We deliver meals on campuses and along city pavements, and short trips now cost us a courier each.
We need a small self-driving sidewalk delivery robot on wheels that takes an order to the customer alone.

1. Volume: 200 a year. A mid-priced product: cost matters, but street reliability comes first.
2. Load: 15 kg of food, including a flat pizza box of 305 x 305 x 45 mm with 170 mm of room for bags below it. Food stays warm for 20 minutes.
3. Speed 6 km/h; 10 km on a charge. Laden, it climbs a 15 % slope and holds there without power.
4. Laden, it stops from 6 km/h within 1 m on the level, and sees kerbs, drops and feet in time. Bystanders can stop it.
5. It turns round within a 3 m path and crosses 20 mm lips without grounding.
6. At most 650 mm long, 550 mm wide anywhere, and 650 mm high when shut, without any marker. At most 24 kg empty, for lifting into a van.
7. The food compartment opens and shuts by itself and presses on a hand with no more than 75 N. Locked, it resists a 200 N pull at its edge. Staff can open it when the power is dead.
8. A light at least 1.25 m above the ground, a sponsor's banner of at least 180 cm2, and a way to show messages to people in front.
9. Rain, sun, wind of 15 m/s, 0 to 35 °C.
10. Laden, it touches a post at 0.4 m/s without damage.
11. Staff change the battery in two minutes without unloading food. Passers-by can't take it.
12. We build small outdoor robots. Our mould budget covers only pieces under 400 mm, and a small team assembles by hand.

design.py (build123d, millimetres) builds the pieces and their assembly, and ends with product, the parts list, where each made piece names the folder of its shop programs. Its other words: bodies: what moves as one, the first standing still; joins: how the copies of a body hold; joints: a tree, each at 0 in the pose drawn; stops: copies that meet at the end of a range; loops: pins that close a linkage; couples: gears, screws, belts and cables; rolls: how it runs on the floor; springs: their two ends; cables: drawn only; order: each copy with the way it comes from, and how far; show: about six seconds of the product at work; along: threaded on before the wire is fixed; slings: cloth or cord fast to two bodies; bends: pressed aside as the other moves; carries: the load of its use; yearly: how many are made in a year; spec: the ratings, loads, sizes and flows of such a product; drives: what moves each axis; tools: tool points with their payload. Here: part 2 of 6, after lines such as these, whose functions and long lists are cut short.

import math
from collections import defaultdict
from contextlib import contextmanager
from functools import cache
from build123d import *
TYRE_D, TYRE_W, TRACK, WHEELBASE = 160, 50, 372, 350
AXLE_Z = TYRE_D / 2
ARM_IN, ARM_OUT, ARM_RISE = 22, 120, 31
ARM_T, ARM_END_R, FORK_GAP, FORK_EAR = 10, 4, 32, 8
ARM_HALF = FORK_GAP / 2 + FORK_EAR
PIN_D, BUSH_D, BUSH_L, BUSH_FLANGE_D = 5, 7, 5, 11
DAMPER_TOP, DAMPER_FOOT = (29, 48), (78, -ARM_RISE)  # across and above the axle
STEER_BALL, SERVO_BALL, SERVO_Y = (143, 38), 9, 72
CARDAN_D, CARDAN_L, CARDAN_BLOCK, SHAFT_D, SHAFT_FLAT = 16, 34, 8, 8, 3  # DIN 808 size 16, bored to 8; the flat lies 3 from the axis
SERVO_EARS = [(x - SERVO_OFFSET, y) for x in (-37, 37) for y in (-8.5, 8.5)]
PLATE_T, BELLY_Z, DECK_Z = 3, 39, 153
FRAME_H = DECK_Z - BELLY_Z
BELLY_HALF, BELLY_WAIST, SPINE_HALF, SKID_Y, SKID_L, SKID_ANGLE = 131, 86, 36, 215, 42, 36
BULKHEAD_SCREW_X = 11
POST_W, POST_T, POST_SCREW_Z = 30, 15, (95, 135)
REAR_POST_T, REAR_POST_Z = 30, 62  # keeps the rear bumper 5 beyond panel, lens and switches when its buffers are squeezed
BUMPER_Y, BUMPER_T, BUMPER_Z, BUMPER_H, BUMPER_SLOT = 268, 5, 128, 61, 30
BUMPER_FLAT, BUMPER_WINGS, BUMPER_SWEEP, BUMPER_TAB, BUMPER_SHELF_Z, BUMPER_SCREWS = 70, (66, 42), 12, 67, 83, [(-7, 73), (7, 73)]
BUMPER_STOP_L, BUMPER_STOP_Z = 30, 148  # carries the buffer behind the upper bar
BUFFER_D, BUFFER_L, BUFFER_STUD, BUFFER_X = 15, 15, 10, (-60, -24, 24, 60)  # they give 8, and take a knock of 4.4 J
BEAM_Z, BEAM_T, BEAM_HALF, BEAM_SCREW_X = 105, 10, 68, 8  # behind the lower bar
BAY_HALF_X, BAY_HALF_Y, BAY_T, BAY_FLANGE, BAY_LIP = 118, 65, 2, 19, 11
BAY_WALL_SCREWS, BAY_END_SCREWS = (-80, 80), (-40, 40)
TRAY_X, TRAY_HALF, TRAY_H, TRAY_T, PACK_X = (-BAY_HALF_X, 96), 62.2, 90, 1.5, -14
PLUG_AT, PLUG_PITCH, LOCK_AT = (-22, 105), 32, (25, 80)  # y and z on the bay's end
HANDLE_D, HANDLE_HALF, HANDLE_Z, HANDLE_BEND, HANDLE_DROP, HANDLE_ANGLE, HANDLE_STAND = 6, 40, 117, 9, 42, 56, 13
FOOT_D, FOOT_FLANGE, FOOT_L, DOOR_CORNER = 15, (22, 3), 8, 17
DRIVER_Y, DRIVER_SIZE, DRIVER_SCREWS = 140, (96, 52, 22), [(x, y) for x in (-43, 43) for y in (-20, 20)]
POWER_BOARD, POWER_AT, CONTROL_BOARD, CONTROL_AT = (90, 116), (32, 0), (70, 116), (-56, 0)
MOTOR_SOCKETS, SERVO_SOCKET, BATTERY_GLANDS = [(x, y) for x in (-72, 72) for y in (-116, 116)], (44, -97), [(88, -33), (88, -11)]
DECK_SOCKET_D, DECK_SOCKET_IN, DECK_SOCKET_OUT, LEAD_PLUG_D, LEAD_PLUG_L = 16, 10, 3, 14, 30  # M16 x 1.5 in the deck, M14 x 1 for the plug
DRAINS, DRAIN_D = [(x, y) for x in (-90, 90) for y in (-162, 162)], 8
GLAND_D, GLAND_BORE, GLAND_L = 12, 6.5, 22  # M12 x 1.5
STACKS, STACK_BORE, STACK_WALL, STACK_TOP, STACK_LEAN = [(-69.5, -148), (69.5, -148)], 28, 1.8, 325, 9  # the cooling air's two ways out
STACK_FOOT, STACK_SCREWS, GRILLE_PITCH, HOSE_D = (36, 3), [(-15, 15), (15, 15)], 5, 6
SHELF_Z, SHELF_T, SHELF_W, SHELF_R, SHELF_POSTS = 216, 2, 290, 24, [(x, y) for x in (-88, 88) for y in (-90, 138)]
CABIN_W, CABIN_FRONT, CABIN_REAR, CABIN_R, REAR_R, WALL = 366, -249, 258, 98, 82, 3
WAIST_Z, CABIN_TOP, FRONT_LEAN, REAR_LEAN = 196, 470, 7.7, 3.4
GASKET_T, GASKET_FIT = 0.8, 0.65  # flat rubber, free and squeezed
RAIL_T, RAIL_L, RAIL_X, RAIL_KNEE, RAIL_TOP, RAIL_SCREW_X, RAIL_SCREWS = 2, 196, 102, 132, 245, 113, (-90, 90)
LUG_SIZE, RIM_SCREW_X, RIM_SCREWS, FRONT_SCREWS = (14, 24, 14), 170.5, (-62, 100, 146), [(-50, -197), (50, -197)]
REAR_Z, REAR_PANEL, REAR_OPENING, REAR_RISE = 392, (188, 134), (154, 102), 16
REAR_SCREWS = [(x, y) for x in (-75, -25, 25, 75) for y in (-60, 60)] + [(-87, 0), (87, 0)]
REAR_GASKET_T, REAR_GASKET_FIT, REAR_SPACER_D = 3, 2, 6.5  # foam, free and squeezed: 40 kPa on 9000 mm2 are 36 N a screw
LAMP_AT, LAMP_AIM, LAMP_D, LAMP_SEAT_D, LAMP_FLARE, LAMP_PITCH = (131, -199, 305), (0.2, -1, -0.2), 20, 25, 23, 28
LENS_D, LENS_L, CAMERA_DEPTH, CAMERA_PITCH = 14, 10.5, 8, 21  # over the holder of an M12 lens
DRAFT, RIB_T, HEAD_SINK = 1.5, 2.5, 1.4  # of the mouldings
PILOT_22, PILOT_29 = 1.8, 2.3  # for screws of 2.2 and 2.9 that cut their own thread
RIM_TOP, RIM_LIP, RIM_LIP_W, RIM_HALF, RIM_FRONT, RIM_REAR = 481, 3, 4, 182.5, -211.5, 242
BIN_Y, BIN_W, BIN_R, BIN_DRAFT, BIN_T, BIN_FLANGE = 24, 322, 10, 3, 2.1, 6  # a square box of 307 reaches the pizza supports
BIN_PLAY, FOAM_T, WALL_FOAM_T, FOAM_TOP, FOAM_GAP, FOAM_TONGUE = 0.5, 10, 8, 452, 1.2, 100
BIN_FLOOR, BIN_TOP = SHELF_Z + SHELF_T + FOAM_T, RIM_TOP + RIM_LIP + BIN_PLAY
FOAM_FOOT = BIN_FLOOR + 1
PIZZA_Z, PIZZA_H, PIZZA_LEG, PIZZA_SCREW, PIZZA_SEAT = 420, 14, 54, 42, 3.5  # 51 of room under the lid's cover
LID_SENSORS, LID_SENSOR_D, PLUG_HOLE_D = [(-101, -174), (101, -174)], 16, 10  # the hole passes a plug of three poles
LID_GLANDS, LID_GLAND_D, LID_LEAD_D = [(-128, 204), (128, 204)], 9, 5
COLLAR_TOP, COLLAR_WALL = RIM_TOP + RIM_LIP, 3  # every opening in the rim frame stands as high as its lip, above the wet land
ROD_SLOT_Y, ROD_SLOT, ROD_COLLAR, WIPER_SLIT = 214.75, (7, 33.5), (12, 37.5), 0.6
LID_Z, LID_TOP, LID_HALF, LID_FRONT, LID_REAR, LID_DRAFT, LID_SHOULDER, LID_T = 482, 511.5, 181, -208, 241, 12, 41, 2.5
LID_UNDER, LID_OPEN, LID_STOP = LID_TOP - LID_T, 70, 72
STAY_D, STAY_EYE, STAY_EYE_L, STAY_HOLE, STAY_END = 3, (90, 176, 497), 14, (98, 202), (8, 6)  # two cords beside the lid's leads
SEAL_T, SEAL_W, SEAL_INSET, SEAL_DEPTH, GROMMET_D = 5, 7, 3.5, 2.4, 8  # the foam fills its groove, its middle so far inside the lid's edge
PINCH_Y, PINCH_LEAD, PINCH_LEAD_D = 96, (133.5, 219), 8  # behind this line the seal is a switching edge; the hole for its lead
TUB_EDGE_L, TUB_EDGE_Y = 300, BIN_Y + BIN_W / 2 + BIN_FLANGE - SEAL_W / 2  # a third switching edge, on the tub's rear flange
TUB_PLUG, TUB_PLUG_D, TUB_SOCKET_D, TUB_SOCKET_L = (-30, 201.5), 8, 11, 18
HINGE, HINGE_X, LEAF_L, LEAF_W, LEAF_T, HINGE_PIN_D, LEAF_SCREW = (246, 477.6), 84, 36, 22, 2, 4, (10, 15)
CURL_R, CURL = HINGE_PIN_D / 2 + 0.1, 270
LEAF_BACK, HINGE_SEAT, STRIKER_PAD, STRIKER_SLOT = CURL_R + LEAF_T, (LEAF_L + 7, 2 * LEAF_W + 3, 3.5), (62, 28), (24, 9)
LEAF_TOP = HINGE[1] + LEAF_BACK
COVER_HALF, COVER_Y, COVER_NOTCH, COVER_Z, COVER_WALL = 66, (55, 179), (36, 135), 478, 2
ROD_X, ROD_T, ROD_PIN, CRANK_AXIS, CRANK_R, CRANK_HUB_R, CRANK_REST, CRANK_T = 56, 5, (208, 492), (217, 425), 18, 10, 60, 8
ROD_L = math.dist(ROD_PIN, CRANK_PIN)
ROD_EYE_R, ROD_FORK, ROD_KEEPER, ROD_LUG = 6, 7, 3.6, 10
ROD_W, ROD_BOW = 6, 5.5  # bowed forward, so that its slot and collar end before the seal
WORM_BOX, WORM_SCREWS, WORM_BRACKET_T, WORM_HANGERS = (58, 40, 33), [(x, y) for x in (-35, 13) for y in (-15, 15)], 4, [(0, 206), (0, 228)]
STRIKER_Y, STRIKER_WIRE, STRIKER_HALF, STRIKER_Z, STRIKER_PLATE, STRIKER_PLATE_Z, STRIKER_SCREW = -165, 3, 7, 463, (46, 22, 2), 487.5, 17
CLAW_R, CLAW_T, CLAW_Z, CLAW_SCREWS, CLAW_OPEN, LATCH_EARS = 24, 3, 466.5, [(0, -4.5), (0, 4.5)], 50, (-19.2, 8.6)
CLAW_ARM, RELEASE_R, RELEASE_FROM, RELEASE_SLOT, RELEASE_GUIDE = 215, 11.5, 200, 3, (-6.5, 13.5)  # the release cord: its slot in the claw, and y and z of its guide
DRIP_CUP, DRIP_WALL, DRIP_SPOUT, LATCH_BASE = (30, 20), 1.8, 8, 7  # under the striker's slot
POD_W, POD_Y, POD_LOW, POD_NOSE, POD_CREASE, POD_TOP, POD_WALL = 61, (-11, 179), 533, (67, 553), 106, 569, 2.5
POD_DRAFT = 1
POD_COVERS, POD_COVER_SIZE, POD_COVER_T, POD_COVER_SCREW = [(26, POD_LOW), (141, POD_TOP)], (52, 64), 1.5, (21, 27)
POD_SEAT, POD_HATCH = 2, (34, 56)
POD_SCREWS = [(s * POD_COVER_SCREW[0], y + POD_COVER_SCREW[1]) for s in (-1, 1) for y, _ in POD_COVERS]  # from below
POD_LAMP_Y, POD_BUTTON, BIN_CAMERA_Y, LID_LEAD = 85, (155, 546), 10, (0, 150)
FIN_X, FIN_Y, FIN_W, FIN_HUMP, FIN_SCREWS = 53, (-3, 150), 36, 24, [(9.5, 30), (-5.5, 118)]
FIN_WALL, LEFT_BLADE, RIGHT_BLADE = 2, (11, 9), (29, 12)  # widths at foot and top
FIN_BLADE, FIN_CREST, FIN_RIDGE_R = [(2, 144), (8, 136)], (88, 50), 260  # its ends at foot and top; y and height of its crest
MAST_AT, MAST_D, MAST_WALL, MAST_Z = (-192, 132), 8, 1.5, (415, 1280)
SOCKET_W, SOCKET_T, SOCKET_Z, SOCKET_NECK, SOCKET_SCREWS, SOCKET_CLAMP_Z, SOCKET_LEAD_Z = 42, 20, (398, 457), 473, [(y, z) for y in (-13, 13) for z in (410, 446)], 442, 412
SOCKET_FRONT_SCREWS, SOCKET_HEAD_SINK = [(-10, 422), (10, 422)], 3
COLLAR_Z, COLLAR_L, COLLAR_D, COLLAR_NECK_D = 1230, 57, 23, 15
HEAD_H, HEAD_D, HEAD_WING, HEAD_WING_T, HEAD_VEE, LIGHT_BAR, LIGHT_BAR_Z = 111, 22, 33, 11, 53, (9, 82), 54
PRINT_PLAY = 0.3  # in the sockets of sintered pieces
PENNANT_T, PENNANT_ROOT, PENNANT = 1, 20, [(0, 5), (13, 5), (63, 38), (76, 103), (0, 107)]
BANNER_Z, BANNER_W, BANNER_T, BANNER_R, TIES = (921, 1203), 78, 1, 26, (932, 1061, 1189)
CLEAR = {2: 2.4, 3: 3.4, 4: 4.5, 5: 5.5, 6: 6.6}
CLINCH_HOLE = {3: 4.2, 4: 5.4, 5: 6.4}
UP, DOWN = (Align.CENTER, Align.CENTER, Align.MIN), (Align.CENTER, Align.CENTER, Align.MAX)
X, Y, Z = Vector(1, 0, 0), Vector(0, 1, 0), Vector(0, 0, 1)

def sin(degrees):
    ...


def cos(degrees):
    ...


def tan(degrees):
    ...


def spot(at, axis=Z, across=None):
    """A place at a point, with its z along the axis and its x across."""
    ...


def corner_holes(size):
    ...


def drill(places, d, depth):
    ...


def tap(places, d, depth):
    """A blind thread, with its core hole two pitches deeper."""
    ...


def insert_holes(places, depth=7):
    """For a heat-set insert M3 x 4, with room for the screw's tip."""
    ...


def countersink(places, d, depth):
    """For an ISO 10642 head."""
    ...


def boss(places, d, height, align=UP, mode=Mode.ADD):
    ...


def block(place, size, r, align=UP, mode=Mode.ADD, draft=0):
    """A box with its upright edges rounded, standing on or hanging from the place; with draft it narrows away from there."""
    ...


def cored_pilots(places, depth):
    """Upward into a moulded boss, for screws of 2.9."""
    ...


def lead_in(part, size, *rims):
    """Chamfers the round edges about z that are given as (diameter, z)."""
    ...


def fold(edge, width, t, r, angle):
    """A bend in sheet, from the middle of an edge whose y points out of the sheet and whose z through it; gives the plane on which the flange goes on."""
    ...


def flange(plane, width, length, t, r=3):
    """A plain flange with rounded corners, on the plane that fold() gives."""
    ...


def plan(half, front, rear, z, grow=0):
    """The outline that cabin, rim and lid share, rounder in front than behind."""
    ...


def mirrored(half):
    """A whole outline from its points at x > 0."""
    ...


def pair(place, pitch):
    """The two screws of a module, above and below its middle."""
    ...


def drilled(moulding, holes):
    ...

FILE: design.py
def make_rear_gasket():
    """Closed-cell foam, which follows the wall's waves and its seam"""
    with BuildPart() as gasket:
        block((0, 0, 0), (*REAR_PANEL, REAR_GASKET_T), 10)
        block((0, 0, 0), (*REAR_OPENING, REAR_GASKET_T), 8, mode=Mode.SUBTRACT)
        drill([(x, y, REAR_GASKET_T) for x, y in REAR_SCREWS], REAR_SPACER_D + 0.5, REAR_GASKET_T)
    return gasket.part


STACK_H = STACK_TOP - DECK_Z - PLATE_T
HOSE_CLIP = (0, (STACK_BORE - HOSE_D) / 2 - 1 - STACK_H * tan(STACK_LEAN), STACK_H)


def make_air_stack():
    """Takes the warm air from beside the computer down through the deck; it is too tall for spray to climb, and its grille keeps leaves out"""
    up, foot = Vector(0, -sin(STACK_LEAN), cos(STACK_LEAN)), STACK_FOOT[1]
    with BuildPart() as stack:
        with BuildSketch():
            Circle(STACK_FOOT[0] / 2)
            for x, y in STACK_SCREWS:
                SlotCenterPoint((x / 2, y / 2), (x, y), 9)
        extrude(amount=foot)
        for d, mode in ((STACK_BORE + 2 * STACK_WALL, Mode.ADD), (STACK_BORE, Mode.SUBTRACT)):
            with BuildSketch():
                Circle(d / 2)
            extrude(amount=STACK_H / cos(STACK_LEAN), dir=up, mode=mode)
        with BuildSketch():
            with GridLocations(GRILLE_PITCH, 0, 5, 1):
                Rectangle(1.2, 2 * STACK_BORE)
            Circle(STACK_BORE / 2 + 1, mode=Mode.INTERSECT)
        extrude(amount=foot)
        boss([HOSE_CLIP], HOSE_D + 3.6, 5, DOWN)  # holds the hose of the latch's drip cup
        drill([HOSE_CLIP], HOSE_D, 5)
        drill([(x, y, foot) for x, y in STACK_SCREWS], CLEAR[3], foot)
    return stack.part


# Rim frame, bin and lid


def bin_half(z):
    return BIN_W / 2 - (BIN_TOP - z) * tan(BIN_DRAFT)


def leaf_screws(s):
    return [(s * HINGE_X + k * LEAF_SCREW[0], HINGE[0] - LEAF_SCREW[1]) for k in (-1, 1)]


def seal_track(z):
    """A band under the lid's edge."""
    outer, inner = (plan(LID_HALF, LID_FRONT, LID_REAR, z, s * SEAL_W / 2 - SEAL_INSET) for s in (1, -1))
    return outer - inner


def make_rim_frame():
    """The tub lifts out through its opening. Lip, pad and collars stand above the land, which drains to the rear through the hinge seats"""
    opening = 2 * (bin_half(BIN_TOP) + BIN_PLAY)
    with BuildPart() as rim:
        extrude(plan(RIM_HALF, RIM_FRONT, RIM_REAR, CABIN_TOP), amount=RIM_TOP - CABIN_TOP)
        extrude(seal_track(RIM_TOP), amount=-SEAL_DEPTH, mode=Mode.SUBTRACT)
        block((0, BIN_Y, RIM_TOP), (opening + 2 * RIM_LIP_W, opening + 2 * RIM_LIP_W, RIM_LIP), BIN_R + BIN_PLAY + RIM_LIP_W)
        block((0, BIN_Y, CABIN_TOP), (opening, opening, 20), BIN_R + BIN_PLAY, mode=Mode.SUBTRACT)
        for s in (-1, 1):
            block((s * HINGE_X, HINGE[0], HINGE[1] - LEAF_BACK), (*HINGE_SEAT[:2], 10), HINGE_SEAT[2], mode=Mode.SUBTRACT)
            block((s * ROD_X, ROD_SLOT_Y, RIM_TOP), (*ROD_COLLAR, RIM_LIP), 5)
            block((s * ROD_X, ROD_SLOT_Y, CABIN_TOP), (*ROD_SLOT, 20), 3.1, mode=Mode.SUBTRACT)
            drill([(s * PINCH_LEAD[0], PINCH_LEAD[1], RIM_TOP)], PINCH_LEAD_D, 20)
            drill([(x, y, RIM_TOP) for x, y in leaf_screws(s)], CLEAR[3], 20)
            countersink([(s * RIM_SCREW_X, y, RIM_TOP) for y in RIM_SCREWS], 3, 20)
        block((0, STRIKER_Y, RIM_TOP), (*STRIKER_PAD, RIM_LIP), 6)
        block((0, STRIKER_Y, CABIN_TOP), (*STRIKER_SLOT, 20), STRIKER_SLOT[1], mode=Mode.SUBTRACT)
        for places, d in ((LID_GLANDS, LID_GLAND_D), (STAY_HOLES, CLEAR[STAY_D]), ([TUB_PLUG], TUB_SOCKET_D)):
            boss([(x, y, RIM_TOP) for x, y in places], d + 2 * COLLAR_WALL, RIM_LIP)
            drill([(x, y, COLLAR_TOP) for x, y in places], d, 20)
        drill([(x, y, RIM_TOP) for x, y in LID_SENSORS], LID_SENSOR_D, 4)
        drill([(x, y, RIM_TOP) for x, y in LID_SENSORS], PLUG_HOLE_D, 20)
        countersink([(x, y, RIM_TOP) for x, y in WORM_HANGERS], 4, 20)
        countersink([(x, y, RIM_TOP) for x, y in LATCH_SCREWS + FRONT_SCREWS], 3, 20)
    return rim.part


LATCH_SCREWS = [(CLAW_R + 20, STRIKER_Y - 12), (CLAW_R + 20, STRIKER_Y + 12)]
STAY_HOLES = [(s * STAY_HOLE[0], STAY_HOLE[1]) for s in (-1, 1)]


def make_rod_wiper():
    """Bonded on the collar of a rod's slot: its two lips part for the rod and close behind it, and lie relaxed while the lid is shut"""
    with BuildPart() as wiper:
        block((0, 0, 0), (*ROD_COLLAR, GASKET_T), 5)
        Box(WIPER_SLIT, ROD_SLOT[1] - 1, GASKET_T, align=UP, mode=Mode.SUBTRACT)
        with Locations((0, ROD_PIN[0] - ROD_SLOT_Y - 1)):
            Box(ROD_T, ROD_W + 2, GASKET_T, align=UP, mode=Mode.SUBTRACT)
    return wiper.part


def make_lid_seal():
    """Soft EPDM foam, 4 kPa, from one pinch strip to the other round the front; the lid's edge squeezes it by a third"""
    with BuildPart() as seal:
        extrude(seal_track(0), amount=SEAL_T)
        split(bisect_by=Plane((0, PINCH_Y, 0), z_dir=-Y))
    return seal.part


def pinch_strip(s):
    """A hollow seal with a switching core, right under the lid's edge round a rear corner; its moulded boot plugs the lead's hole"""
    lead = Vector(s * PINCH_LEAD[0], PINCH_LEAD[1], SEAL_DEPTH)
    out = Vector(s * (PINCH_LEAD[0] - LID_HALF + REAR_R), PINCH_LEAD[1] - LID_REAR + REAR_R).normalized()
    with BuildPart() as strip:
        extrude(seal_track(0), amount=SEAL_T)
        split(bisect_by=Plane((0, PINCH_Y, 0), z_dir=Y))
        split(bisect_by=Plane((s * (HINGE_X + HINGE_SEAT[0] / 2), 0, 0), z_dir=s * X))
        block(spot(lead + out * 1.5, Z, out), (PINCH_LEAD_D + 6, PINCH_LEAD_D + 3, SEAL_T - SEAL_DEPTH), 3)
        boss([lead], PINCH_LEAD_D, 8, DOWN)
    return strip.part


def make_rear_seal():
    """The same foam between the hinges"""
    with BuildPart() as seal:
        Box(2 * HINGE_X - HINGE_SEAT[0], SEAL_W, SEAL_T, align=UP)
    return seal.part


@cache
def bin_form(inset=0):
    """Its corners keep their radius from top to floor."""
    top = BIN_TOP + BIN_T
    with BuildPart() as form:
        with Locations((0, 0, top)):
            Box(2 * (bin_half(top) - inset), 2 * (bin_half(top) - inset), top - BIN_FLOOR - inset, align=DOWN)
        draft(form.faces().sort_by(Axis.Z)[1:-1], Plane.XY.offset(top), -BIN_DRAFT)
        fillet(form.edges().filter_by_position(Axis.Z, -1, top - 1), BIN_R - inset)
    return form.part


def on_bin(turn, along, z, inset=0):
    """A place on the outside of a wall of the tub, its z pointing out."""
    return Rot(0, 0, turn) * spot((bin_half(z), along, z), (cos(BIN_DRAFT), 0, -sin(BIN_DRAFT)), Y) * Pos(0, 0, -inset)


def pizza_screws(turn, inset=0):
    reach = bin_half(PIZZA_Z) - PIZZA_SCREW
    return [on_bin(turn, reach, PIZZA_Z, inset), on_bin(turn + 90, -reach, PIZZA_Z, inset)]


def make_tub():
    """Its flange laps over the lip of the rim frame, and sheds what is spilt."""
    with BuildPart() as tub:
        add(bin_form())
        block((0, 0, BIN_TOP), (BIN_W + 2 * BIN_FLANGE, BIN_W + 2 * BIN_FLANGE, BIN_T), BIN_R + BIN_FLANGE)
        add(bin_form(BIN_T), mode=Mode.SUBTRACT)
        drill([p for turn in range(0, 360, 90) for p in pizza_screws(turn, -1)], CLEAR[3], BIN_T + 2)
    return tub.part


def make_tub_edge():
    """A switching edge for the tub's rear flange, from its middle; the plug on its moulded tongue goes in and out with the tub"""
    x, y = TUB_PLUG[0], TUB_PLUG[1] - TUB_EDGE_Y
    with BuildPart() as edge:
        block((0, 0, 0), (TUB_EDGE_L, SEAL_W, SEAL_T), 3)
        block((x, (y + 5) / 2, 0), (10, y + 5, 3), 4)
        boss([(x, y, 0)], TUB_PLUG_D - 0.2, 12, DOWN)
    return edge.part


def make_tub_socket():
    """From the collar's top."""
    with BuildPart() as socket:
        boss([(0, 0, 0)], TUB_SOCKET_D + 4, 1.5)
        boss([(0, 0, 0)], TUB_SOCKET_D - 0.1, TUB_SOCKET_L, DOWN)
        drill([(0, 0, 1.5)], TUB_PLUG_D, 13)
    return socket.part


def make_pizza_support():
    """A ledge in a corner of the tub."""
    corner = bin_half(PIZZA_Z)
    with BuildPart() as support:
        add(bin_form(BIN_T))
        with Locations((corner, corner, PIZZA_Z)):
            Box(2 * PIZZA_LEG, 2 * PIZZA_LEG, PIZZA_H, mode=Mode.INTERSECT)
        block((0, 0, PIZZA_Z - PIZZA_H), (2 * corner - 12, 2 * corner - 12, 2 * PIZZA_H), PIZZA_SCREW - 10, mode=Mode.SUBTRACT)
        with BuildSketch(Plane.XY.offset(PIZZA_Z + PIZZA_H / 2)):
            Polygon((corner - 4, corner - 36), (corner - 4, corner - 24), (corner - 24, corner - 4), (corner - 36, corner - 4), align=None)
        extrude(amount=-3)
        drill(pizza_screws(0), CLEAR[3], 10)
        drill(pizza_screws(0, BIN_T + PIZZA_SEAT), 6.5, 5)
    return support.part


def make_wall_insulation():
    """Hangs from the rim frame by its tongue; the tub's nuts rise out of its notches"""
    up = lambda z: (z - FOAM_FOOT) / cos(BIN_DRAFT)
    with BuildPart() as panel:
        with BuildSketch():
            shoulder = [(bin_half(FOAM_TOP) - 12, up(FOAM_TOP)), (FOAM_TONGUE / 2, up(FOAM_TOP)), (FOAM_TONGUE / 2, up(CABIN_TOP + 0.6))]
            Polygon(*mirrored([(bin_half(FOAM_FOOT) - 12, 0), *shoulder]), align=None)
            with Locations(*[(s * (bin_half(PIZZA_Z) - PIZZA_SCREW), up(FOAM_TOP)) for s in (-1, 1)]):
                SlotCenterToCenter(2 * (FOAM_TOP - PIZZA_Z), 12, rotation=90, mode=Mode.SUBTRACT)
        extrude(amount=WALL_FOAM_T)
    return panel.part


def make_floor_insulation():
    """Its holes give the shelf's screws free"""
    with BuildPart() as panel:
        block((0, 0, 0), (SHELF_W, SHELF_W, FOAM_T), SHELF_R)
        drill([(x, y - BIN_Y, FOAM_T) for x, y in SHELF_POSTS], 12, FOAM_T)
    return panel.part


def make_bin_shelf():
    """Takes the payload to the deck. With the tub lifted out, four screws free it and open the boards and fuses"""
    with BuildPart() as shelf:
        block((0, 0, 0), (SHELF_W, SHELF_W, SHELF_T), SHELF_R)
        drill([(x, y, SHELF_T) for x in (-44, 44) for y in (-84, 0, 84)], 56, SHELF_T)
        drill([(x, y - BIN_Y, SHELF_T) for x, y in SHELF_POSTS], CLEAR[4], SHELF_T)
    return shelf.part


@cache
def lid_form(inset=0, foot=LID_Z):
    spread = 10 * tan(LID_DRAFT) - inset / cos(LID_DRAFT)
    with BuildPart() as form:
        extrude(plan(LID_HALF, LID_FRONT, LID_REAR, LID_Z - 10, spread), amount=LID_TOP - inset - LID_Z + 10, taper=LID_DRAFT)
        fillet(form.edges().group_by(Axis.Z)[-1], LID_SHOULDER - inset)
        split(bisect_by=Plane.XY.offset(foot), keep=Keep.TOP)
    return form.part


ROOF_SCREWS = POD_SCREWS + [(s * (FIN_X + x), y) for s in (-1, 1) for x, y in FIN_SCREWS]

COVER_SCREWS = [(x, y) for x, y in ROOF_SCREWS if y > COVER_Y[0]]
FIN_LEADS = [(s * FIN_X, 90) for s in (-1, 1)]


def make_lid():
    with BuildPart() as lid:
        add(lid_form())
        add(lid_form(LID_T, LID_Z - 2), mode=Mode.SUBTRACT)
        drill([(x, y, LID_TOP) for x, y in ROOF_SCREWS], CLEAR[3], 2 * LID_T)
        drill([(x, y, LID_TOP) for x, y in FIN_LEADS], 6, 2 * LID_T)
        drill([(*LID_LEAD, LID_TOP)], 18, 2 * LID_T)
        drill([(0, BIN_CAMERA_Y, LID_TOP)], LENS_D + 1, 2 * LID_T)
    return lid.part


def cover_form(inset=0):
    with BuildPart() as form:
        with BuildSketch(Plane.XY.offset(LID_UNDER)) as outline:
            Polygon(*mirrored([(COVER_NOTCH[0] + inset, COVER_NOTCH[1] + inset), (COVER_NOTCH[0] + inset, COVER_Y[0] + inset), (COVER_HALF - inset, COVER_Y[0] + inset), (COVER_HALF - inset, COVER_Y[1] - inset)]), align=None)
            fillet(outline.vertices().filter_by(lambda v: abs(v.Y - COVER_NOTCH[1] - inset) < 0.1), 4 + inset)
            fillet(outline.vertices().filter_by(lambda v: abs(v.Y - COVER_NOTCH[1]) > 10), 6 - inset)
        extrude(amount=LID_UNDER - COVER_Z - inset, dir=-Z, taper=DRAFT)
        fillet(form.edges().group_by(Axis.Z)[0], 3 - inset)
    return form.part


def cover_wells(wall=0):
    """Sunk from below, for the screws into pod and fins."""
    with BuildPart() as wells:
        for x, y in COVER_SCREWS:
            block((x, y, LID_UNDER - 3 + 1.5 * wall), (6.5 + 2 * wall, 6.5 + 2 * wall, LID_UNDER - COVER_Z - 3 + wall), 6, DOWN, draft=-1)
            boss([(x, y, LID_UNDER)], 3.2, 4, DOWN)
    return wells.part


def cover_moulding():
    with BuildPart() as cover:
        add(cover_form())
        add(cover_form(COVER_WALL), mode=Mode.SUBTRACT)
        add(cover_wells(COVER_WALL))
        add(cover_wells(), mode=Mode.SUBTRACT)
    return cover.part


COVER_HOLES = [(spot((s * COVER_HALF, COVER_Y[1] - 13, COVER_Z + 16), s * X), GROMMET_D, 6) for s in (-1, 1)]


def make_lid_cover():
    """The U under the lid, in which the leads of pod and antennas gather."""
    return drilled(cover_moulding(), COVER_HOLES)


def make_lid_bracket():
    """Bonded into the lid's rear shoulder; it carries the hinge leaves, the rods' pins and the stays' eyes"""
    front = ROD_PIN[0] - 8
    with BuildPart() as bracket:
        add(lid_form(LID_T, LEAF_TOP))
        with Locations((0, front, LEAF_TOP)):
            Box(2 * HINGE_X + LEAF_L + 4, 50, 40, align=(Align.CENTER, Align.MIN, Align.MIN), mode=Mode.INTERSECT)
        with BuildPart(mode=Mode.SUBTRACT):
            add(lid_form(LID_T + 4, LID_Z - 2))
            with Locations((0, front, LID_Z)):
                Box(2 * ROD_X - 20, 120, 80, mode=Mode.INTERSECT)
        with Locations((0, LID_REAR, LID_Z)):
            Box(2 * (ROD_X + ROD_LUG), 100, 2 * (COLLAR_TOP + 2 - LID_Z), mode=Mode.SUBTRACT)  # clears the seal, and the rods' collars and wipers
        for s in (-1, 1):
            with Locations((s * ROD_X, ROD_PIN[0], LID_Z)):
                Box(ROD_T + 0.6, 36, 2 * (ROD_PIN[1] - LID_Z + 7), mode=Mode.SUBTRACT)
            with Locations((s * (ROD_X + ROD_LUG), front, LID_Z)):
                Box(50, 2 * (HINGE[0] - LEAF_W - front - 1), 42, align=(Align.MIN if s > 0 else Align.MAX, Align.CENTER, Align.CENTER), mode=Mode.SUBTRACT)
            drill([spot((s * (ROD_X + ROD_LUG), *ROD_PIN), s * X)], PIN_D + 0.2, 2 * ROD_LUG)
            x, y, z = STAY_EYE
            with BuildPart():
                block((s * x, y + 8, LID_TOP), (2 * STAY_EYE_L, 52, LID_T + 6), 4, DOWN)
                block(spot((s * x, y, z + 6), s * X, Z), (26, 14, STAY_EYE_L), 7)
                add(lid_form(LID_T), mode=Mode.INTERSECT)
            drill([spot((s * x, y, z), -s * X)], STAY_D + PRINT_PLAY, STAY_EYE_L)
            insert_holes([spot((x, y, LEAF_TOP), -Z) for x, y in leaf_screws(s)])
    return bracket.part


def make_hinge_leaf():
    """Half of a flag hinge, about its pin along x; the other half is the same piece turned over"""
    knuckle = LEAF_L / 2 - 0.1
    with BuildPart() as leaf:
        with BuildSketch(Plane.XY.offset(-LEAF_BACK)) as outline:
            Polygon((-LEAF_L / 2, -LEAF_W), (LEAF_L / 2, -LEAF_W), (LEAF_L / 2, -LEAF_BACK - 1), (-0.1, -LEAF_BACK - 1), (-0.1, 0), (-LEAF_L / 2, 0), align=None)
            fillet(outline.vertices().filter_by_position(Axis.Y, -LEAF_W - 1, -1), 2)
        extrude(amount=LEAF_T)
        fold(spot((knuckle / 2 - LEAF_L / 2, 0, -LEAF_BACK)), knuckle, LEAF_T, CURL_R, CURL)
        drill([(k * LEAF_SCREW[0], -LEAF_SCREW[1], -CURL_R) for k in (-1, 1)], CLEAR[3], LEAF_T)
    return leaf.part


KEEPER_AT = spot((ROD_L + ROD_KEEPER, ROD_EYE_R, ROD_T / 2), Y)


def rod_blank():
    r = ROD_EYE_R
    with BuildPart() as rod:
        with BuildSketch() as outline:
            SlotArc(SagittaArc((0, 0), (ROD_L, 0), -ROD_BOW, mode=Mode.PRIVATE), ROD_W)
            with Locations((0, 0), (ROD_L, 0)):
                Circle(r)
            fillet([v for v in outline.vertices() if 1 < v.X < ROD_L - 1 and abs(v.Y) > 1], 6)
            with Locations((ROD_L, 0)):
                Rectangle(ROD_FORK, 2 * r, align=(Align.MIN, Align.CENTER))
                SlotCenterPoint((ROD_FORK, 0), (0, 0), PIN_D + 0.2, mode=Mode.SUBTRACT)
        extrude(amount=ROD_T)
    return rod.part


def make_lid_rod():
    """From its eye; its fork drops over the crank pin, and a screw from the rear closes it."""
    with BuildPart() as rod:
        add(rod_blank())
        drill([(0, 0, ROD_T)], PIN_D + 0.1, ROD_T)
        drill([KEEPER_AT], 2, 2 * ROD_EYE_R)
        drill([KEEPER_AT], CLEAR[2], ROD_EYE_R)
    return rod.part


def lid_point(y, z, opening):
    """Where a point of the lid lies when it is open so far."""
    return Vector(y - HINGE[0], z - HINGE[1]).rotate(Axis.Z, -opening) + Vector(*HINGE)


def lid_stay(s):
    """Lies in a bow under the shut lid, and is taut at the lid's stop, 40 from the hinge: 570 N for 100 N on the lid's edge; sealant fills its hole"""
    (x, y, z), (hole_x, hole_y) = STAY_EYE, STAY_HOLE
    bow, bend = (hole_y - y) / 2, hole_x - x
    taut = math.hypot(bend, (lid_point(y, z, LID_STOP) - Vector(hole_y, COLLAR_TOP)).length)
    back = x - (taut - math.pi * (bow + bend / 2) - (z - bend - COLLAR_TOP)) / 2
    with BuildPart() as cord:
        with BuildLine() as path:
            Line((s * (x + STAY_EYE_L), y, z), (s * back, y, z))
            ThreePointArc((s * back, y, z), (s * (back - bow), y + bow, z), (s * back, hole_y, z))
            Line((s * back, hole_y, z), (s * x, hole_y, z))
            TangentArc((s * x, hole_y, z), (s * hole_x, hole_y, z - bend), tangent=s * X)
            Line((s * hole_x, hole_y, z - bend), (s * hole_x, hole_y, CABIN_TOP))
        with BuildSketch(Plane(spot((s * (x + STAY_EYE_L), y, z), X))):
            Circle(STAY_D / 2)
        sweep(path=path.wire())
        boss([spot((s * (x + STAY_EYE_L), y, z), s * X), spot((s * hole_x, hole_y, CABIN_TOP), -Z)], *STAY_END)
    return cord.part


def make_lid_crank():
    """Its set screw bears on the flat of the motor's shaft"""
    with BuildPart() as crank:
        with BuildSketch():
            Polygon((0, -CRANK_HUB_R), (CRANK_R, -6), (CRANK_R, 6), (0, CRANK_HUB_R), align=None)
            Circle(CRANK_HUB_R)
            with Locations((CRANK_R, 0)):
                Circle(6)
        extrude(amount=CRANK_T)
        drill([(0, 0, CRANK_T)], SHAFT_D + 0.05, CRANK_T)
        drill([(CRANK_R, 0, CRANK_T)], 4, CRANK_T)
        drill([spot((-CRANK_HUB_R, 0, CRANK_T / 2), -X)], 4, CRANK_HUB_R)
    return crank.part


HANGER_THREADS = [spot((CABIN_TOP - CRANK_AXIS[1], CRANK_AXIS[0] - y, x - WORM_BOX[2] / 2), X) for x, y in WORM_HANGERS]


def make_lid_motor_bracket():
    """Hangs the worm motor from the rim frame, its flange right over the gearbox; its origin is on the motor's shaft"""
    t, width, top = WORM_BRACKET_T, WORM_BOX[1], CABIN_TOP - CRANK_AXIS[1]
    with BuildPart() as bracket:
        flange(Plane((top - 2 * t, 0, 0), x_dir=Y, z_dir=Z), width, top - 2 * t + 42, t)
        drill([(0, 0, t)], 14, t)
        drill([(x, y, t) for x, y in WORM_SCREWS], CLEAR[4], t)
        flange(fold(spot((top - 2 * t, 0, 0), Z, -Y), width, t, t, -90), width, 23, t)
        drill(HANGER_THREADS, 4, t)
    return bracket.part


def make_striker_block():
    with BuildPart() as post:
        block((0, 0, STRIKER_PLATE_Z + STRIKER_PLATE[2]), (*STRIKER_PLATE[:2], 30), 4)
        add(lid_form(LID_T).moved(Pos(0, -STRIKER_Y, 0)), mode=Mode.INTERSECT)
        under = STRIKER_PLATE_Z + STRIKER_PLATE[2]
        drill([spot((s * STRIKER_SCREW, 0, under), -Z) for s in (-1, 1)], PILOT_29, 12)
        block((0, 0, under), (2 * STRIKER_HALF + 9, 14, 17), 3, mode=Mode.SUBTRACT)
    return post.part


def make_striker_plate():
    t = STRIKER_PLATE[2]
    with BuildPart() as plate:
        block((0, 0, 0), STRIKER_PLATE, 2)
        drill([(s * STRIKER_SCREW, 0, t) for s in (-1, 1)], CLEAR[3], t)
        drill([(s * STRIKER_HALF, 0, t) for s in (-1, 1)], STRIKER_WIRE + 0.1, t)
    return plate.part


STRIKER_LEG = STRIKER_PLATE_Z + STRIKER_PLATE[2] + 2 - STRIKER_Z - STRIKER_HALF


def make_striker():
    """A wire loop, welded into its plate."""
    with BuildPart() as loop:
        with BuildLine(Plane.XZ) as path:
            Line((-STRIKER_HALF, STRIKER_HALF + STRIKER_LEG), (-STRIKER_HALF, STRIKER_HALF))
            ThreePointArc((-STRIKER_HALF, STRIKER_HALF), (0, 0), (STRIKER_HALF, STRIKER_HALF))
            Line((STRIKER_HALF, STRIKER_HALF), (STRIKER_HALF, STRIKER_HALF + STRIKER_LEG))
        with BuildSketch(Plane.XY.offset(STRIKER_HALF + STRIKER_LEG)):
            with Locations((-STRIKER_HALF, 0)):
                Circle(STRIKER_WIRE / 2)
        sweep(path=path.wire())
    return loop.part


def make_latch_claw():
    """Passes through the striker with 1.5 to spare; a pull on the lid lifts it against the rim frame, which spares the servo.
    The release cord's nipple rests in a slot as long as the claw's swing, so that the cord moves the claw and the claw never the cord"""
    swing = CenterArc((0, 0), RELEASE_R, RELEASE_FROM, CLAW_OPEN, mode=Mode.PRIVATE)
    with BuildPart() as claw:
        with BuildSketch() as outline:
            SlotArc(CenterArc((0, 0), CLAW_R, CLAW_ARM - CLAW_OPEN, CLAW_OPEN, mode=Mode.PRIVATE), 4.5)
            SlotCenterPoint((CLAW_R / 2 * cos(CLAW_ARM), CLAW_R / 2 * sin(CLAW_ARM)), (0, 0), 7)
            Circle(8)
            SlotArc(swing, RELEASE_SLOT + 2 * CLAW_T)
            SlotArc(swing, RELEASE_SLOT, mode=Mode.SUBTRACT)
        extrude(amount=CLAW_T)
        countersink([(x, y, CLAW_T) for x, y in CLAW_SCREWS], 2, CLAW_T)
    return claw.part


LATCH_SEAT = CLAW_Z - 15.5


def make_latch_bracket():
    """Hangs the latch's servo from the rim frame, beside a cup that catches what falls through the striker's slot; its origin is under the servo's ears"""
    cup, depth = Pos(-CLAW_R, 0, -LATCH_BASE), CLAW_Z - 0.7 - LATCH_SEAT + LATCH_BASE
    with BuildPart() as bracket:
        block((6.5, -4, 0), (37, 42, LATCH_BASE), 4, DOWN)
        block((20, 0, 0), (10, 34, CABIN_TOP - LATCH_SEAT), 4)
        block(cup, (*DRIP_CUP, depth), 5)
        block(cup * Pos(0, 0, DRIP_WALL), (*[size - 2 * DRIP_WALL for size in DRIP_CUP], depth), 5 - DRIP_WALL, mode=Mode.SUBTRACT)
        boss([cup], HOSE_D - 0.5, DRIP_SPOUT, DOWN)
        drill([cup * Pos(0, 0, DRIP_WALL)], HOSE_D - 2.5, DRIP_WALL + DRIP_SPOUT)
        block((0, -5.3, 0), (12.7, 23.3, LATCH_BASE), 0.5, DOWN, Mode.SUBTRACT)
        drill([(0, y, 0) for y in LATCH_EARS], PILOT_22, LATCH_BASE)
        drill([spot((25, *RELEASE_GUIDE), X)], 2, 10)
        drill([spot((25, *RELEASE_GUIDE), X)], 3.3, 6)  # seat for the release cord's sheath
        insert_holes([(x - CLAW_R, y - STRIKER_Y, CABIN_TOP - LATCH_SEAT) for x, y in LATCH_SCREWS])
    return bracket.part


# Roof pod and mast

POD_SLOPE = math.degrees(math.atan2(POD_TOP - POD_NOSE[1], POD_CREASE - POD_NOSE[0]))
POD_LAMP = spot((0, POD_LAMP_Y, POD_NOSE[1] + (POD_LAMP_Y - POD_NOSE[0]) * tan(POD_SLOPE)), (0, -sin(POD_SLOPE), cos(POD_SLOPE)), Y)
POD_COVER_SCREWS = [(sx * POD_COVER_SCREW[0], sy * POD_COVER_SCREW[1]) for sx in (-1, 1) for sy in (-1, 1)]


POD_BUTTON_AT = spot(((POD_BUTTON[1] - LID_TOP) * tan(POD_DRAFT) - POD_W / 2, *POD_BUTTON), (-cos(POD_DRAFT), 0, sin(POD_DRAFT)))
BIN_CAMERA = Pos(0, BIN_CAMERA_Y, LID_TOP + 6) * Rot(180, 0, 90)


@cache
def pod_form(inset=0):
    with BuildPart() as form:
        block((0, (POD_NOSE[0] + POD_Y[1]) / 2, LID_TOP), (POD_W - 2 * inset, POD_Y[1] - POD_NOSE[0] - 2 * inset, POD_TOP - LID_TOP - 1.6 * inset), 11 - inset, draft=POD_DRAFT)
        split(bisect_by=Plane(POD_LAMP).offset(-inset), keep=Keep.BOTTOM)
        if not inset:
            fillet(form.edges().filter_by(lambda e: e.bounding_box().min.Z > LID_TOP + 1 and not (abs(e.center().X) < 1 and abs(e.center().Y - POD_CREASE) < 1)), 1.5)
        with BuildPart() as low:
            block((0, (POD_Y[0] + POD_CREASE) / 2, LID_TOP), (POD_W - 1.5 - 2 * inset, POD_CREASE - POD_Y[0] - 2 * inset, POD_LOW - LID_TOP - 1.6 * inset), 9 - inset, draft=POD_DRAFT)
            if not inset:
                fillet(low.edges().group_by(Axis.Z)[-1], 2)
    return form.part


def pod_hollows():
    """From above: the covers' seats, the hatches under them and the holes for their screws."""
    with BuildPart() as hollows:
        for (y, z), (shift, length) in zip(POD_COVERS, ((13, 26), (0, POD_HATCH[1]))):
            block((0, y, z), (POD_COVER_SIZE[0] + 0.5, POD_COVER_SIZE[1] + 0.5, POD_SEAT), 5, DOWN)
            block((0, y + shift, z), (POD_HATCH[0], length, 1.6 * POD_WALL), 4, DOWN)
            boss([(x, y + dy, z - POD_SEAT) for x, dy in POD_COVER_SCREWS], PILOT_22, 6, DOWN)
        for at in pair(POD_LAMP * Pos(0, 0, -1), 39):
            extrude(Face(Wire.make_circle(2.5, Plane(at))), amount=2, dir=Z)
    return hollows.part


def pod_moulding():
    with BuildPart() as pod:
        add(pod_form())
        add(pod_form(POD_WALL), mode=Mode.SUBTRACT)
        for y, z in POD_COVERS:
            for x, dy in POD_COVER_SCREWS:
                block((x, y + dy, LID_TOP if dy > 0 else z - 9), (6, 6, z - LID_TOP - 3 if dy > 0 else 6), 3, draft=-0.6)
        for at in pair(BIN_CAMERA * Pos(0, 0, -2), CAMERA_PITCH):
            block(at, (5, 5, POD_LOW - at.position.Z - 3), 3, DOWN, draft=-1)
            drill([at], PILOT_22, 8)
        for at in pair(POD_LAMP * Pos(0, 0, -6), LAMP_PITCH):
            with BuildPart():
                block(at.position - Vector(0, 0.8, 3), (4.2, 9, 12), 2, draft=-1)
                split(bisect_by=Plane(at))
                split(bisect_by=Plane(POD_LAMP).offset(-2), keep=Keep.BOTTOM)
        add(pod_hollows(), mode=Mode.SUBTRACT)
        for x, y in POD_SCREWS:
            cored_pilots([(x, y, LID_TOP)], 11 if y < POD_NOSE[0] else 24)
    return pod.part


POD_HOLES = [(POD_LAMP, LAMP_D + 0.5, 9), (POD_BUTTON_AT, 12.2, 7), *((p * Rot(180, 0, 0), PILOT_22, 4.6) for p in pair(POD_LAMP * Pos(0, 0, -6), LAMP_PITCH))]


def make_pod():
    return drilled(pod_moulding(), POD_HOLES)


def make_pod_cover():
    with BuildPart() as cover:
        block((0, 0, 0), (*POD_COVER_SIZE, POD_COVER_T), 4.8)
        drill([(x, y, POD_COVER_T) for x, y in POD_COVER_SCREWS], 2.5, POD_COVER_T)
    return cover.part


def make_pod_gasket():
    with BuildPart() as gasket:
        block((0, 0, 0), (*POD_COVER_SIZE, GASKET_T), 4.8)
        block((0, 0, 0), (*POD_HATCH, GASKET_T), 4, mode=Mode.SUBTRACT)
        drill([(x, y, GASKET_T) for x, y in POD_COVER_SCREWS], 2.5, GASKET_T)
    return gasket.part


def fin_form(foot_w, top_w, inset=0):
    """A blade on a humped foot."""
    middle, length, crest = sum(FIN_Y) / 2, FIN_Y[1] - FIN_Y[0], FIN_CREST[1]
    sections = [(4, FIN_W - 2, 2), (FIN_HUMP * 0.55, FIN_W - 6, 16), (FIN_HUMP * 0.85, FIN_W - 13, 52), (FIN_HUMP, top_w - 3, 100)]
    with BuildPart() as foot:
        for z, w, cut in sections[:3] if inset else sections:
            with BuildSketch(Plane.XY.offset(z - inset * 0.8)):
                with Locations((0, middle + cut / 6)):
                    SlotOverall(length - cut - 2.5 * inset, w - 2 * inset, rotation=90)
        loft()
        block((0, middle, 0), (FIN_W - 2.5 * inset, length - 3 * inset, 4 - inset * 0.8), FIN_W, draft=3)
    with BuildPart() as form:
        with BuildSketch(Plane.XZ.offset(-FIN_CREST[0]), mode=Mode.PRIVATE) as section:
            Polygon(*mirrored([(foot_w / 2 + (foot_w - top_w) / 4 - inset, -crest / 2), (top_w / 2 - inset, crest - inset)]), align=None)
            fillet(section.vertices().group_by(Axis.Y)[-1], 0.45 * (top_w - 2 * inset))
        ridge = Axis((0, FIN_CREST[0], crest - FIN_RIDGE_R), X)
        revolve(section.sketch.rotate(ridge, -20), ridge, 45)
        for z, w, (a, b) in zip((1, crest + 1), (foot_w + 1, top_w + 1), FIN_BLADE):
            with BuildSketch(Plane.XY.offset(z)):
                with Locations((0, (a + b) / 2)):
                    SlotOverall(b - a - 2 * inset, w - 2 * inset, rotation=90)
        loft(mode=Mode.INTERSECT)
        add(foot.part)
    return form.part


def fin(blade, s):
    """An antenna's housing, screwed on from under the lid."""
    with BuildPart() as hollow:
        add(fin_form(*blade, FIN_WALL))
        for x, y in FIN_SCREWS:
            block((s * x, y, 0), (5.6, 5.6, FIN_CREST[1]), 3, mode=Mode.SUBTRACT, draft=-0.6)
    with BuildPart() as housing:
        add(fin_form(*blade))
        add(hollow.part, mode=Mode.SUBTRACT)
        cored_pilots([(s * x, y, 0) for x, y in FIN_SCREWS], 14)
    return housing.part


def make_left_fin():
    return fin(LEFT_BLADE, 1)


def make_right_fin():
    return fin(RIGHT_BLADE, -1)


def make_mast_socket():
    """About the mast's axis, with its back on the cabin's right wall; rain that runs down the mast drains from its foot."""
    back = -CABIN_W / 2 - MAST_AT[0]
    low, high = SOCKET_Z
    with BuildPart() as socket:
        with BuildSketch(Plane.YZ.offset(back)) as outline:
            with Locations((0, low)):
                Rectangle(SOCKET_W, high - low, align=(Align.CENTER, Align.MIN))
            fillet(outline.vertices().group_by(Axis.Y)[0], 19)
            fillet(outline.vertices().group_by(Axis.Y)[-1], 9)
        extrude(amount=-SOCKET_T)
        chamfer(socket.faces().sort_by(Axis.X)[0].edges(), 4)
        with Locations((0, 0, high - 4)):
            Cone(back - 0.2, MAST_D / 2 + 2, SOCKET_NECK - high + 4, align=UP)
        drill([(0, 0, SOCKET_NECK)], MAST_D + PRINT_PLAY, SOCKET_NECK - MAST_Z[0])
        drill([(0, 0, MAST_Z[0])], 5, MAST_Z[0] - low)
        boss([spot((0, 0, SOCKET_LEAD_Z + back), X - Z)], PLUG_HOLE_D, 2 * back + 2, mode=Mode.SUBTRACT)  # leaves the bore at 45 degrees above the ledge; potted once the lead's plug is through
        front = [spot((back - SOCKET_T, y, z), -X) for y, z in SOCKET_FRONT_SCREWS]
        drill(front, CLEAR[3], SOCKET_T)
        drill(front, 6.2, SOCKET_HEAD_SINK)
        drill([spot((back, y, z), X) for y, z in SOCKET_SCREWS], 3.2, 14)
        insert_holes([spot((back - SOCKET_T, 0, SOCKET_CLAMP_Z), -X)], 9)
    return socket.part


def make_mast():
    """A glass-fibre whip, which bends away from a knock."""
    with BuildPart() as tube:
        Cylinder(MAST_D / 2, MAST_Z[1] - MAST_Z[0], align=UP)
        Cylinder(MAST_D / 2 - MAST_WALL, MAST_Z[1] - MAST_Z[0], align=UP, mode=Mode.SUBTRACT)
    return tube.part


def make_mast_collar():
    with BuildPart() as collar:
        with BuildSketch(Plane.XZ) as section:
            Polygon((0, 0), (COLLAR_NECK_D / 2, 0), (COLLAR_NECK_D / 2, 26), (COLLAR_D / 2, 42), (COLLAR_D / 2, COLLAR_L), (0, COLLAR_L), align=None)
            fillet(section.vertices().filter_by_position(Axis.Y, 20, 50), 20)
        revolve(axis=Axis.Z)
        drill([(0, 0, COLLAR_L)], MAST_D + PRINT_PLAY, COLLAR_L)
        drill([(0, 0, COLLAR_L)], 15 + PRINT_PLAY, COLLAR_Z + COLLAR_L - MAST_Z[1])
        lead_in(collar, 1, (COLLAR_D, COLLAR_L), (COLLAR_NECK_D, 0))
    return collar.part


WINGS = [Rot(0, 0, 90 + s * HEAD_VEE) for s in (-1, 1)]


def make_lamp_head():
    with BuildPart() as head:
        with BuildSketch() as outline:
            Circle(HEAD_D / 2)
            with Locations(*[wing * Pos(HEAD_WING / 2, 0) for wing in WINGS]):
                RectangleRounded(HEAD_WING, HEAD_WING_T, 4)
            fillet([v for v in outline.vertices() if abs(math.hypot(v.X, v.Y) - HEAD_D / 2) < 0.01 and v.Y < 5 and abs(v.Y) > 0.01], 14)
        extrude(amount=HEAD_H)
        chamfer(head.edges().group_by(Axis.Z)[0] + head.edges().group_by(Axis.Z)[-1], 1.5)
        boss([(0, 0, 0)], 15, COLLAR_Z + COLLAR_L - MAST_Z[1], DOWN)
        drill([(0, 0, HEAD_H)], 5, 2 * HEAD_H)
        drill([(0, 0, HEAD_H)], 13, 1.5)
        block(spot((0, -2, LIGHT_BAR_Z), -Y), (LIGHT_BAR[0] + 0.4, LIGHT_BAR[1] + 0.4, 12), 2, mode=Mode.SUBTRACT)
        for wing in WINGS:
            with Locations(wing * Pos(PENNANT_ROOT, 0, PENNANT[0][1] - 0.2)):
                Box(20, PENNANT_T + PRINT_PLAY, PENNANT[-1][1] - PENNANT[0][1] + 0.4, align=(Align.MIN, Align.CENTER, Align.MIN), mode=Mode.SUBTRACT)
    return head.part


def make_pennant():
    with BuildPart() as pennant:
        with BuildSketch() as outline:
            Polygon(*PENNANT, align=None)
            fillet(outline.vertices().sort_by(Axis.X)[-2:], 8)
        extrude(amount=PENNANT_T)
    return pennant.part


TIE_HOLE_X = MAST_D / 2 + 5


def make_banner():
    """From the mast's axis, at its lower edge."""
    with BuildPart() as banner:
        with BuildSketch() as outline:
            with Locations((MAST_D / 2, 0)):
                Rectangle(BANNER_W, BANNER_Z[1] - BANNER_Z[0], align=(Align.MIN, Align.MIN))
            fillet(outline.vertices().group_by(Axis.X)[-1], BANNER_R)
        extrude(amount=BANNER_T)
        drill([(TIE_HOLE_X, z - BANNER_Z[0], BANNER_T) for z in TIES], 3.5, BANNER_T)
    return banner.part


# Chassis

AXLES = {"front": Pos(0, -WHEELBASE / 2, AXLE_Z), "rear": Pos(0, WHEELBASE / 2, AXLE_Z) * Rot(0, 0, 180)}  # y points to the robot's middle
BULKHEAD_Y = FORK_GAP / 2 + FORK_EAR / 2
FRAME_SCREWS = [(sx * BULKHEAD_SCREW_X, e * WHEELBASE / 2 + k * BULKHEAD_Y) for e in (-1, 1) for k in (-1, 1) for sx in (-1, 1)]
BAY_SCREWS = [(x, s * (BAY_HALF_Y + BAY_LIP)) for s in (-1, 1) for x in BAY_WALL_SCREWS] + [(BAY_HALF_X - BAY_T - BAY_LIP, y) for y in BAY_END_SCREWS]
SERVO_AT = (0, SERVO_Y - WHEELBASE / 2)
SERVO_POSTS = [(SERVO_AT[0] + x, SERVO_AT[1] - y) for x, y in SERVO_EARS]
BOARD_POSTS = [(at[0] + x, at[1] + y) for at, size in ((POWER_AT, POWER_BOARD), (CONTROL_AT, CONTROL_BOARD)) for x, y in corner_holes(size)]
DRIVER_POSTS = [(x, s * DRIVER_Y + y) for s in (-1, 1) for x, y in DRIVER_SCREWS]
STACK_POSTS = [(x + u, y + v) for x, y in STACKS for u, v in STACK_SCREWS]
DECK_SOCKETS = [*MOTOR_SOCKETS, SERVO_SOCKET]


def make_belly_plate():
    with BuildPart() as plate:
        with BuildSketch() as outline:
            half = [(BELLY_HALF, BELLY_WAIST), (SPINE_HALF + 20, BELLY_WAIST), (SPINE_HALF, BELLY_WAIST + 20), (SPINE_HALF, SKID_Y)]
            Polygon(*mirrored([(x, -y) for x, y in reversed(half)] + half), align=None)
            fillet(outline.vertices().filter_by_position(Axis.Y, 1 - SKID_Y, SKID_Y - 1), 3)
        extrude(amount=PLATE_T)
        for s in (-1, 1):
            nose = fold(spot((0, s * SKID_Y, 0), Z, s * X), 2 * SPINE_HALF, PLATE_T, PLATE_T, SKID_ANGLE)
            with BuildSketch(nose) as skid:
                Polygon(*mirrored([(SPINE_HALF, 0), (SPINE_HALF + 7, SKID_L - 13), (SPINE_HALF - 3, SKID_L)]), align=None)
                fillet(skid.vertices().filter_by_position(Axis.Y, 1, SKID_L + 1), 4)
                for k in (-1, 1):
                    with Locations((k * 24, SKID_L - 20)):
                        SlotOverall(21, 9, rotation=90 - k * 12, mode=Mode.SUBTRACT)
                with Locations((0, SKID_L - 20)):
                    SlotOverall(21, 13, rotation=90, mode=Mode.SUBTRACT)
            extrude(amount=PLATE_T)
        countersink([spot((x, y, 0), -Z) for x, y in FRAME_SCREWS + BAY_SCREWS], 4, PLATE_T)
    return plate.part

def make_deck():
    """Closes the cabin from below, drains it and cools the motor drivers"""
    with BuildPart() as deck:
        with BuildSketch() as outline:
            half = [(124, 95), (106, 115), (106, 178), (24, 206)]
            Polygon(*mirrored([(x, -y) for x, y in reversed(half)] + half), align=None)
            fillet(outline.vertices(), 8)
        extrude(amount=PLATE_T)
        top = lambda points: [(x, y, PLATE_T) for x, y in points]
        countersink(top(FRAME_SCREWS + BAY_SCREWS + SERVO_POSTS), 4, PLATE_T)
        drill(top([(s * RAIL_SCREW_X, y) for s in (-1, 1) for y in RAIL_SCREWS]), CLINCH_HOLE[5], PLATE_T)
        drill(top(BOARD_POSTS), CLINCH_HOLE[3], PLATE_T)
        drill(top(DRIVER_POSTS + STACK_POSTS), 3, PLATE_T)
        drill(top(STACKS), STACK_BORE, PLATE_T)
        drill(top(SHELF_POSTS), CLEAR[4], PLATE_T)
        drill(top(BATTERY_GLANDS), GLAND_D + 0.3, PLATE_T)
        drill(top(DECK_SOCKETS), DECK_SOCKET_D + 0.3, PLATE_T)
        drill(top(DRAINS), DRAIN_D, PLATE_T)
    return deck.part


def channel(length, holes):
    """A wall of the battery bay, lying on its back, with a flange along its top and its foot."""
    flat = FRAME_H / 2 - 2 * BAY_T
    with BuildPart() as wall:
        Box(length, 2 * flat, BAY_T, align=UP)
        for s in (-1, 1):
            flange(fold(spot((0, s * flat, 0), Z, s * X), length, BAY_T, BAY_T, 90), length, BAY_FLANGE - 2 * BAY_T, BAY_T)
            drill([spot((x, s * FRAME_H / 2, BAY_T + BAY_LIP), s * Y) for x in holes], CLINCH_HOLE[4], BAY_T)
    return wall.part


def make_bay_wall():
    return channel(2 * BAY_HALF_X, BAY_WALL_SCREWS)


def make_bay_end():
    middle = BELLY_Z + FRAME_H / 2
    with BuildPart() as end:
        add(channel(2 * (BAY_HALF_Y - BAY_T) - 1, BAY_END_SCREWS))
        drill([(-LOCK_AT[0], LOCK_AT[1] - middle, BAY_T)], CLEAR[5], BAY_T)
        drill([(-PLUG_AT[0] + k * PLUG_PITCH / 2, PLUG_AT[1] - middle, BAY_T) for k in (-1, 1)], CLEAR[3], BAY_T)
    return end.part


def make_battery_tray():
    """The pack's drawer"""
    t, middle = TRAY_T, sum(TRAY_X) / 2
    length, width = TRAY_X[1] - TRAY_X[0] - 4 * t, 2 * TRAY_HALF - 4 * t
    with BuildPart() as tray:
        with Locations((middle, 0)):
            Box(length, width, t, align=UP)
        for s in (-1, 1):
            flange(fold(spot((middle, s * width / 2, 0), Z, s * X), length - 6, t, t, 90), length - 6, 30, t)
            flange(fold(spot((middle + s * length / 2, 0, 0), Z, -s * Y), width - 6, t, t, 90), width - 6, TRAY_H - 2 * t, t)
        drill([spot((TRAY_X[0], s * HANDLE_HALF, HANDLE_Z - BELLY_Z), -X) for s in (-1, 1)], CLEAR[6], t)
        far = lambda y, z: spot((TRAY_X[1], y, z - BELLY_Z), X)
        drill([far(*LOCK_AT)], CLEAR[5], t)
        drill([far(PLUG_AT[0] + k * PLUG_PITCH / 2, PLUG_AT[1]) for k in (-1, 1)], CLEAR[3], t)
        drill([far(*PLUG_AT)], 16, t)
    return tray.part


def make_battery_door():
    with BuildPart() as door:
        with BuildSketch() as outline:
            Rectangle(2 * BAY_HALF_Y + 4, FRAME_H - 3)
            chamfer(outline.vertices().group_by(Axis.Y)[0], DOOR_CORNER)
            fillet(outline.vertices(), 3)
        extrude(amount=BAY_T)
        drill([(s * HANDLE_HALF, HANDLE_Z - BELLY_Z - FRAME_H / 2, BAY_T) for s in (-1, 1)], CLEAR[6], BAY_T)
    return door.part


def make_handle_foot():
    """Screwed onto a leg of the handle; a nut inside the tray draws it to the door."""
    with BuildPart() as foot:
        boss([(0, 0, 0)], *FOOT_FLANGE)
        boss([(0, 0, 0)], FOOT_D, FOOT_L)
        lead_in(foot, 1, FOOT_FLANGE, (FOOT_D, FOOT_L))
        drill([(0, 0, FOOT_L)], HANDLE_D, FOOT_L)
    return foot.part


HANDLE_IN = BAY_T + TRAY_T + 5.2 + 1.5  # door, tray, a nut and a tip


def make_battery_handle():
    """From the door's face, its z pointing out and its y up; its ends are threaded M6."""
    knee = Vector(0, 0, HANDLE_STAND)
    grip = knee + Vector(0, -sin(HANDLE_ANGLE), cos(HANDLE_ANGLE)) * HANDLE_DROP
    half = [Vector(0, 0, -HANDLE_IN), knee, grip]
    with BuildPart() as handle:
        with BuildLine() as path:
            FilletPolyline(*[p - X * HANDLE_HALF for p in half], *[p + X * HANDLE_HALF for p in reversed(half)], radius=HANDLE_BEND)
        with BuildSketch(Plane(half[0] - X * HANDLE_HALF)):
            Circle(HANDLE_D / 2)
        sweep(path=path.wire())
    return handle.part


def make_bulkhead():
    """About the axle's line. The pins of one side pass it and those of the other screw into it, so that one piece serves all four places."""
    low, high = BELLY_Z - AXLE_Z, DECK_Z - AXLE_Z
    with BuildPart() as plate:
        with BuildSketch() as outline:
            Polygon(*mirrored([(30, low), (30, -ARM_RISE + 8), (19, -ARM_RISE + 19), (19, ARM_RISE - 19), (30, ARM_RISE - 8), (30, DAMPER_TOP[1] - 11), (35, DAMPER_TOP[1] - 5), (35, DAMPER_TOP[1] + 6), (18, high - 6), (18, high)]), align=None)
            fillet(outline.vertices().filter_by_position(Axis.Y, low + 1, high - 1), 4)
            with Locations((0, -9)):
                SlotOverall(32, 18, rotation=90, mode=Mode.SUBTRACT)
        extrude(amount=FORK_EAR / 2, both=True)
        face = FORK_EAR / 2
        drill([(ARM_IN, k * ARM_RISE, face) for k in (-1, 1)], PIN_D, FORK_EAR)
        drill([(-ARM_IN, k * ARM_RISE, face) for k in (-1, 1)], 4, FORK_EAR)
        drill([(s * DAMPER_TOP[0], DAMPER_TOP[1], face) for s in (-1, 1)], 5, FORK_EAR)
        drill([(0, z - AXLE_Z, face) for z in POST_SCREW_Z], CLEAR[5], FORK_EAR)
        tap([spot((s * BULKHEAD_SCREW_X, y, 0), way) for s in (-1, 1) for y, way in ((low, -Y), (high, Y))], 4, 10)
    return plate.part


POST_THREADS = [*BUMPER_SCREWS, (0, BUMPER_STOP_Z), (-BEAM_SCREW_X, BEAM_Z), (BEAM_SCREW_X, BEAM_Z)]


def bumper_post(t, foot):
    """From the bulkhead's face, at the height of the belly."""
    with BuildPart() as post:
        with Locations((0, 0, foot - BELLY_Z)):
            Box(POST_W, t, DECK_Z - foot, align=(Align.CENTER, Align.MAX, Align.MIN))
        tap([spot((0, 0, z - BELLY_Z), Y) for z in POST_SCREW_Z], 5, 9.5)
        tap([spot((x, -t, z - BELLY_Z), -Y) for x, z in POST_THREADS], 4, 9.5)
    return post.part


def make_bumper_post():
    return bumper_post(POST_T, BELLY_Z)


def make_rear_post():
    return bumper_post(REAR_POST_T, REAR_POST_Z)


POST_Y = WHEELBASE / 2 + ARM_HALF + POST_T
BEAM_L = BUMPER_Y - BUMPER_T - BUFFER_L - POST_Y
BEAM_GRIP = BEAM_L - 2


def beam_blank():
    with BuildPart() as beam:
        with BuildSketch() as outline:
            Polygon(*mirrored([(POST_W / 2, 0), (POST_W / 2 + 3, -9), (BEAM_HALF, -17), (BEAM_HALF, -BEAM_L), (POST_W / 2, -BEAM_L), (POST_W / 2 - 2, -BEAM_GRIP)]), align=None)
            fillet([v for v in outline.vertices() if abs(v.X) > POST_W / 2 + 1], 3)
        extrude(amount=BEAM_T / 2, both=True)
    return beam.part


def make_bumper_beam():
    """From the post's face: it takes a knock from the buffers to the chassis, so that the bumper's foot only holds its weight"""
    with BuildPart() as beam:
        add(beam_blank())
        drill([spot((s * BEAM_SCREW_X, 0, 0), Y) for s in (-1, 1)], CLEAR[4], BEAM_L)
        tap([spot((x, -BEAM_L, 0), -Y) for x in BUFFER_X], 4, BUFFER_STUD + 1.5)
    return beam.part
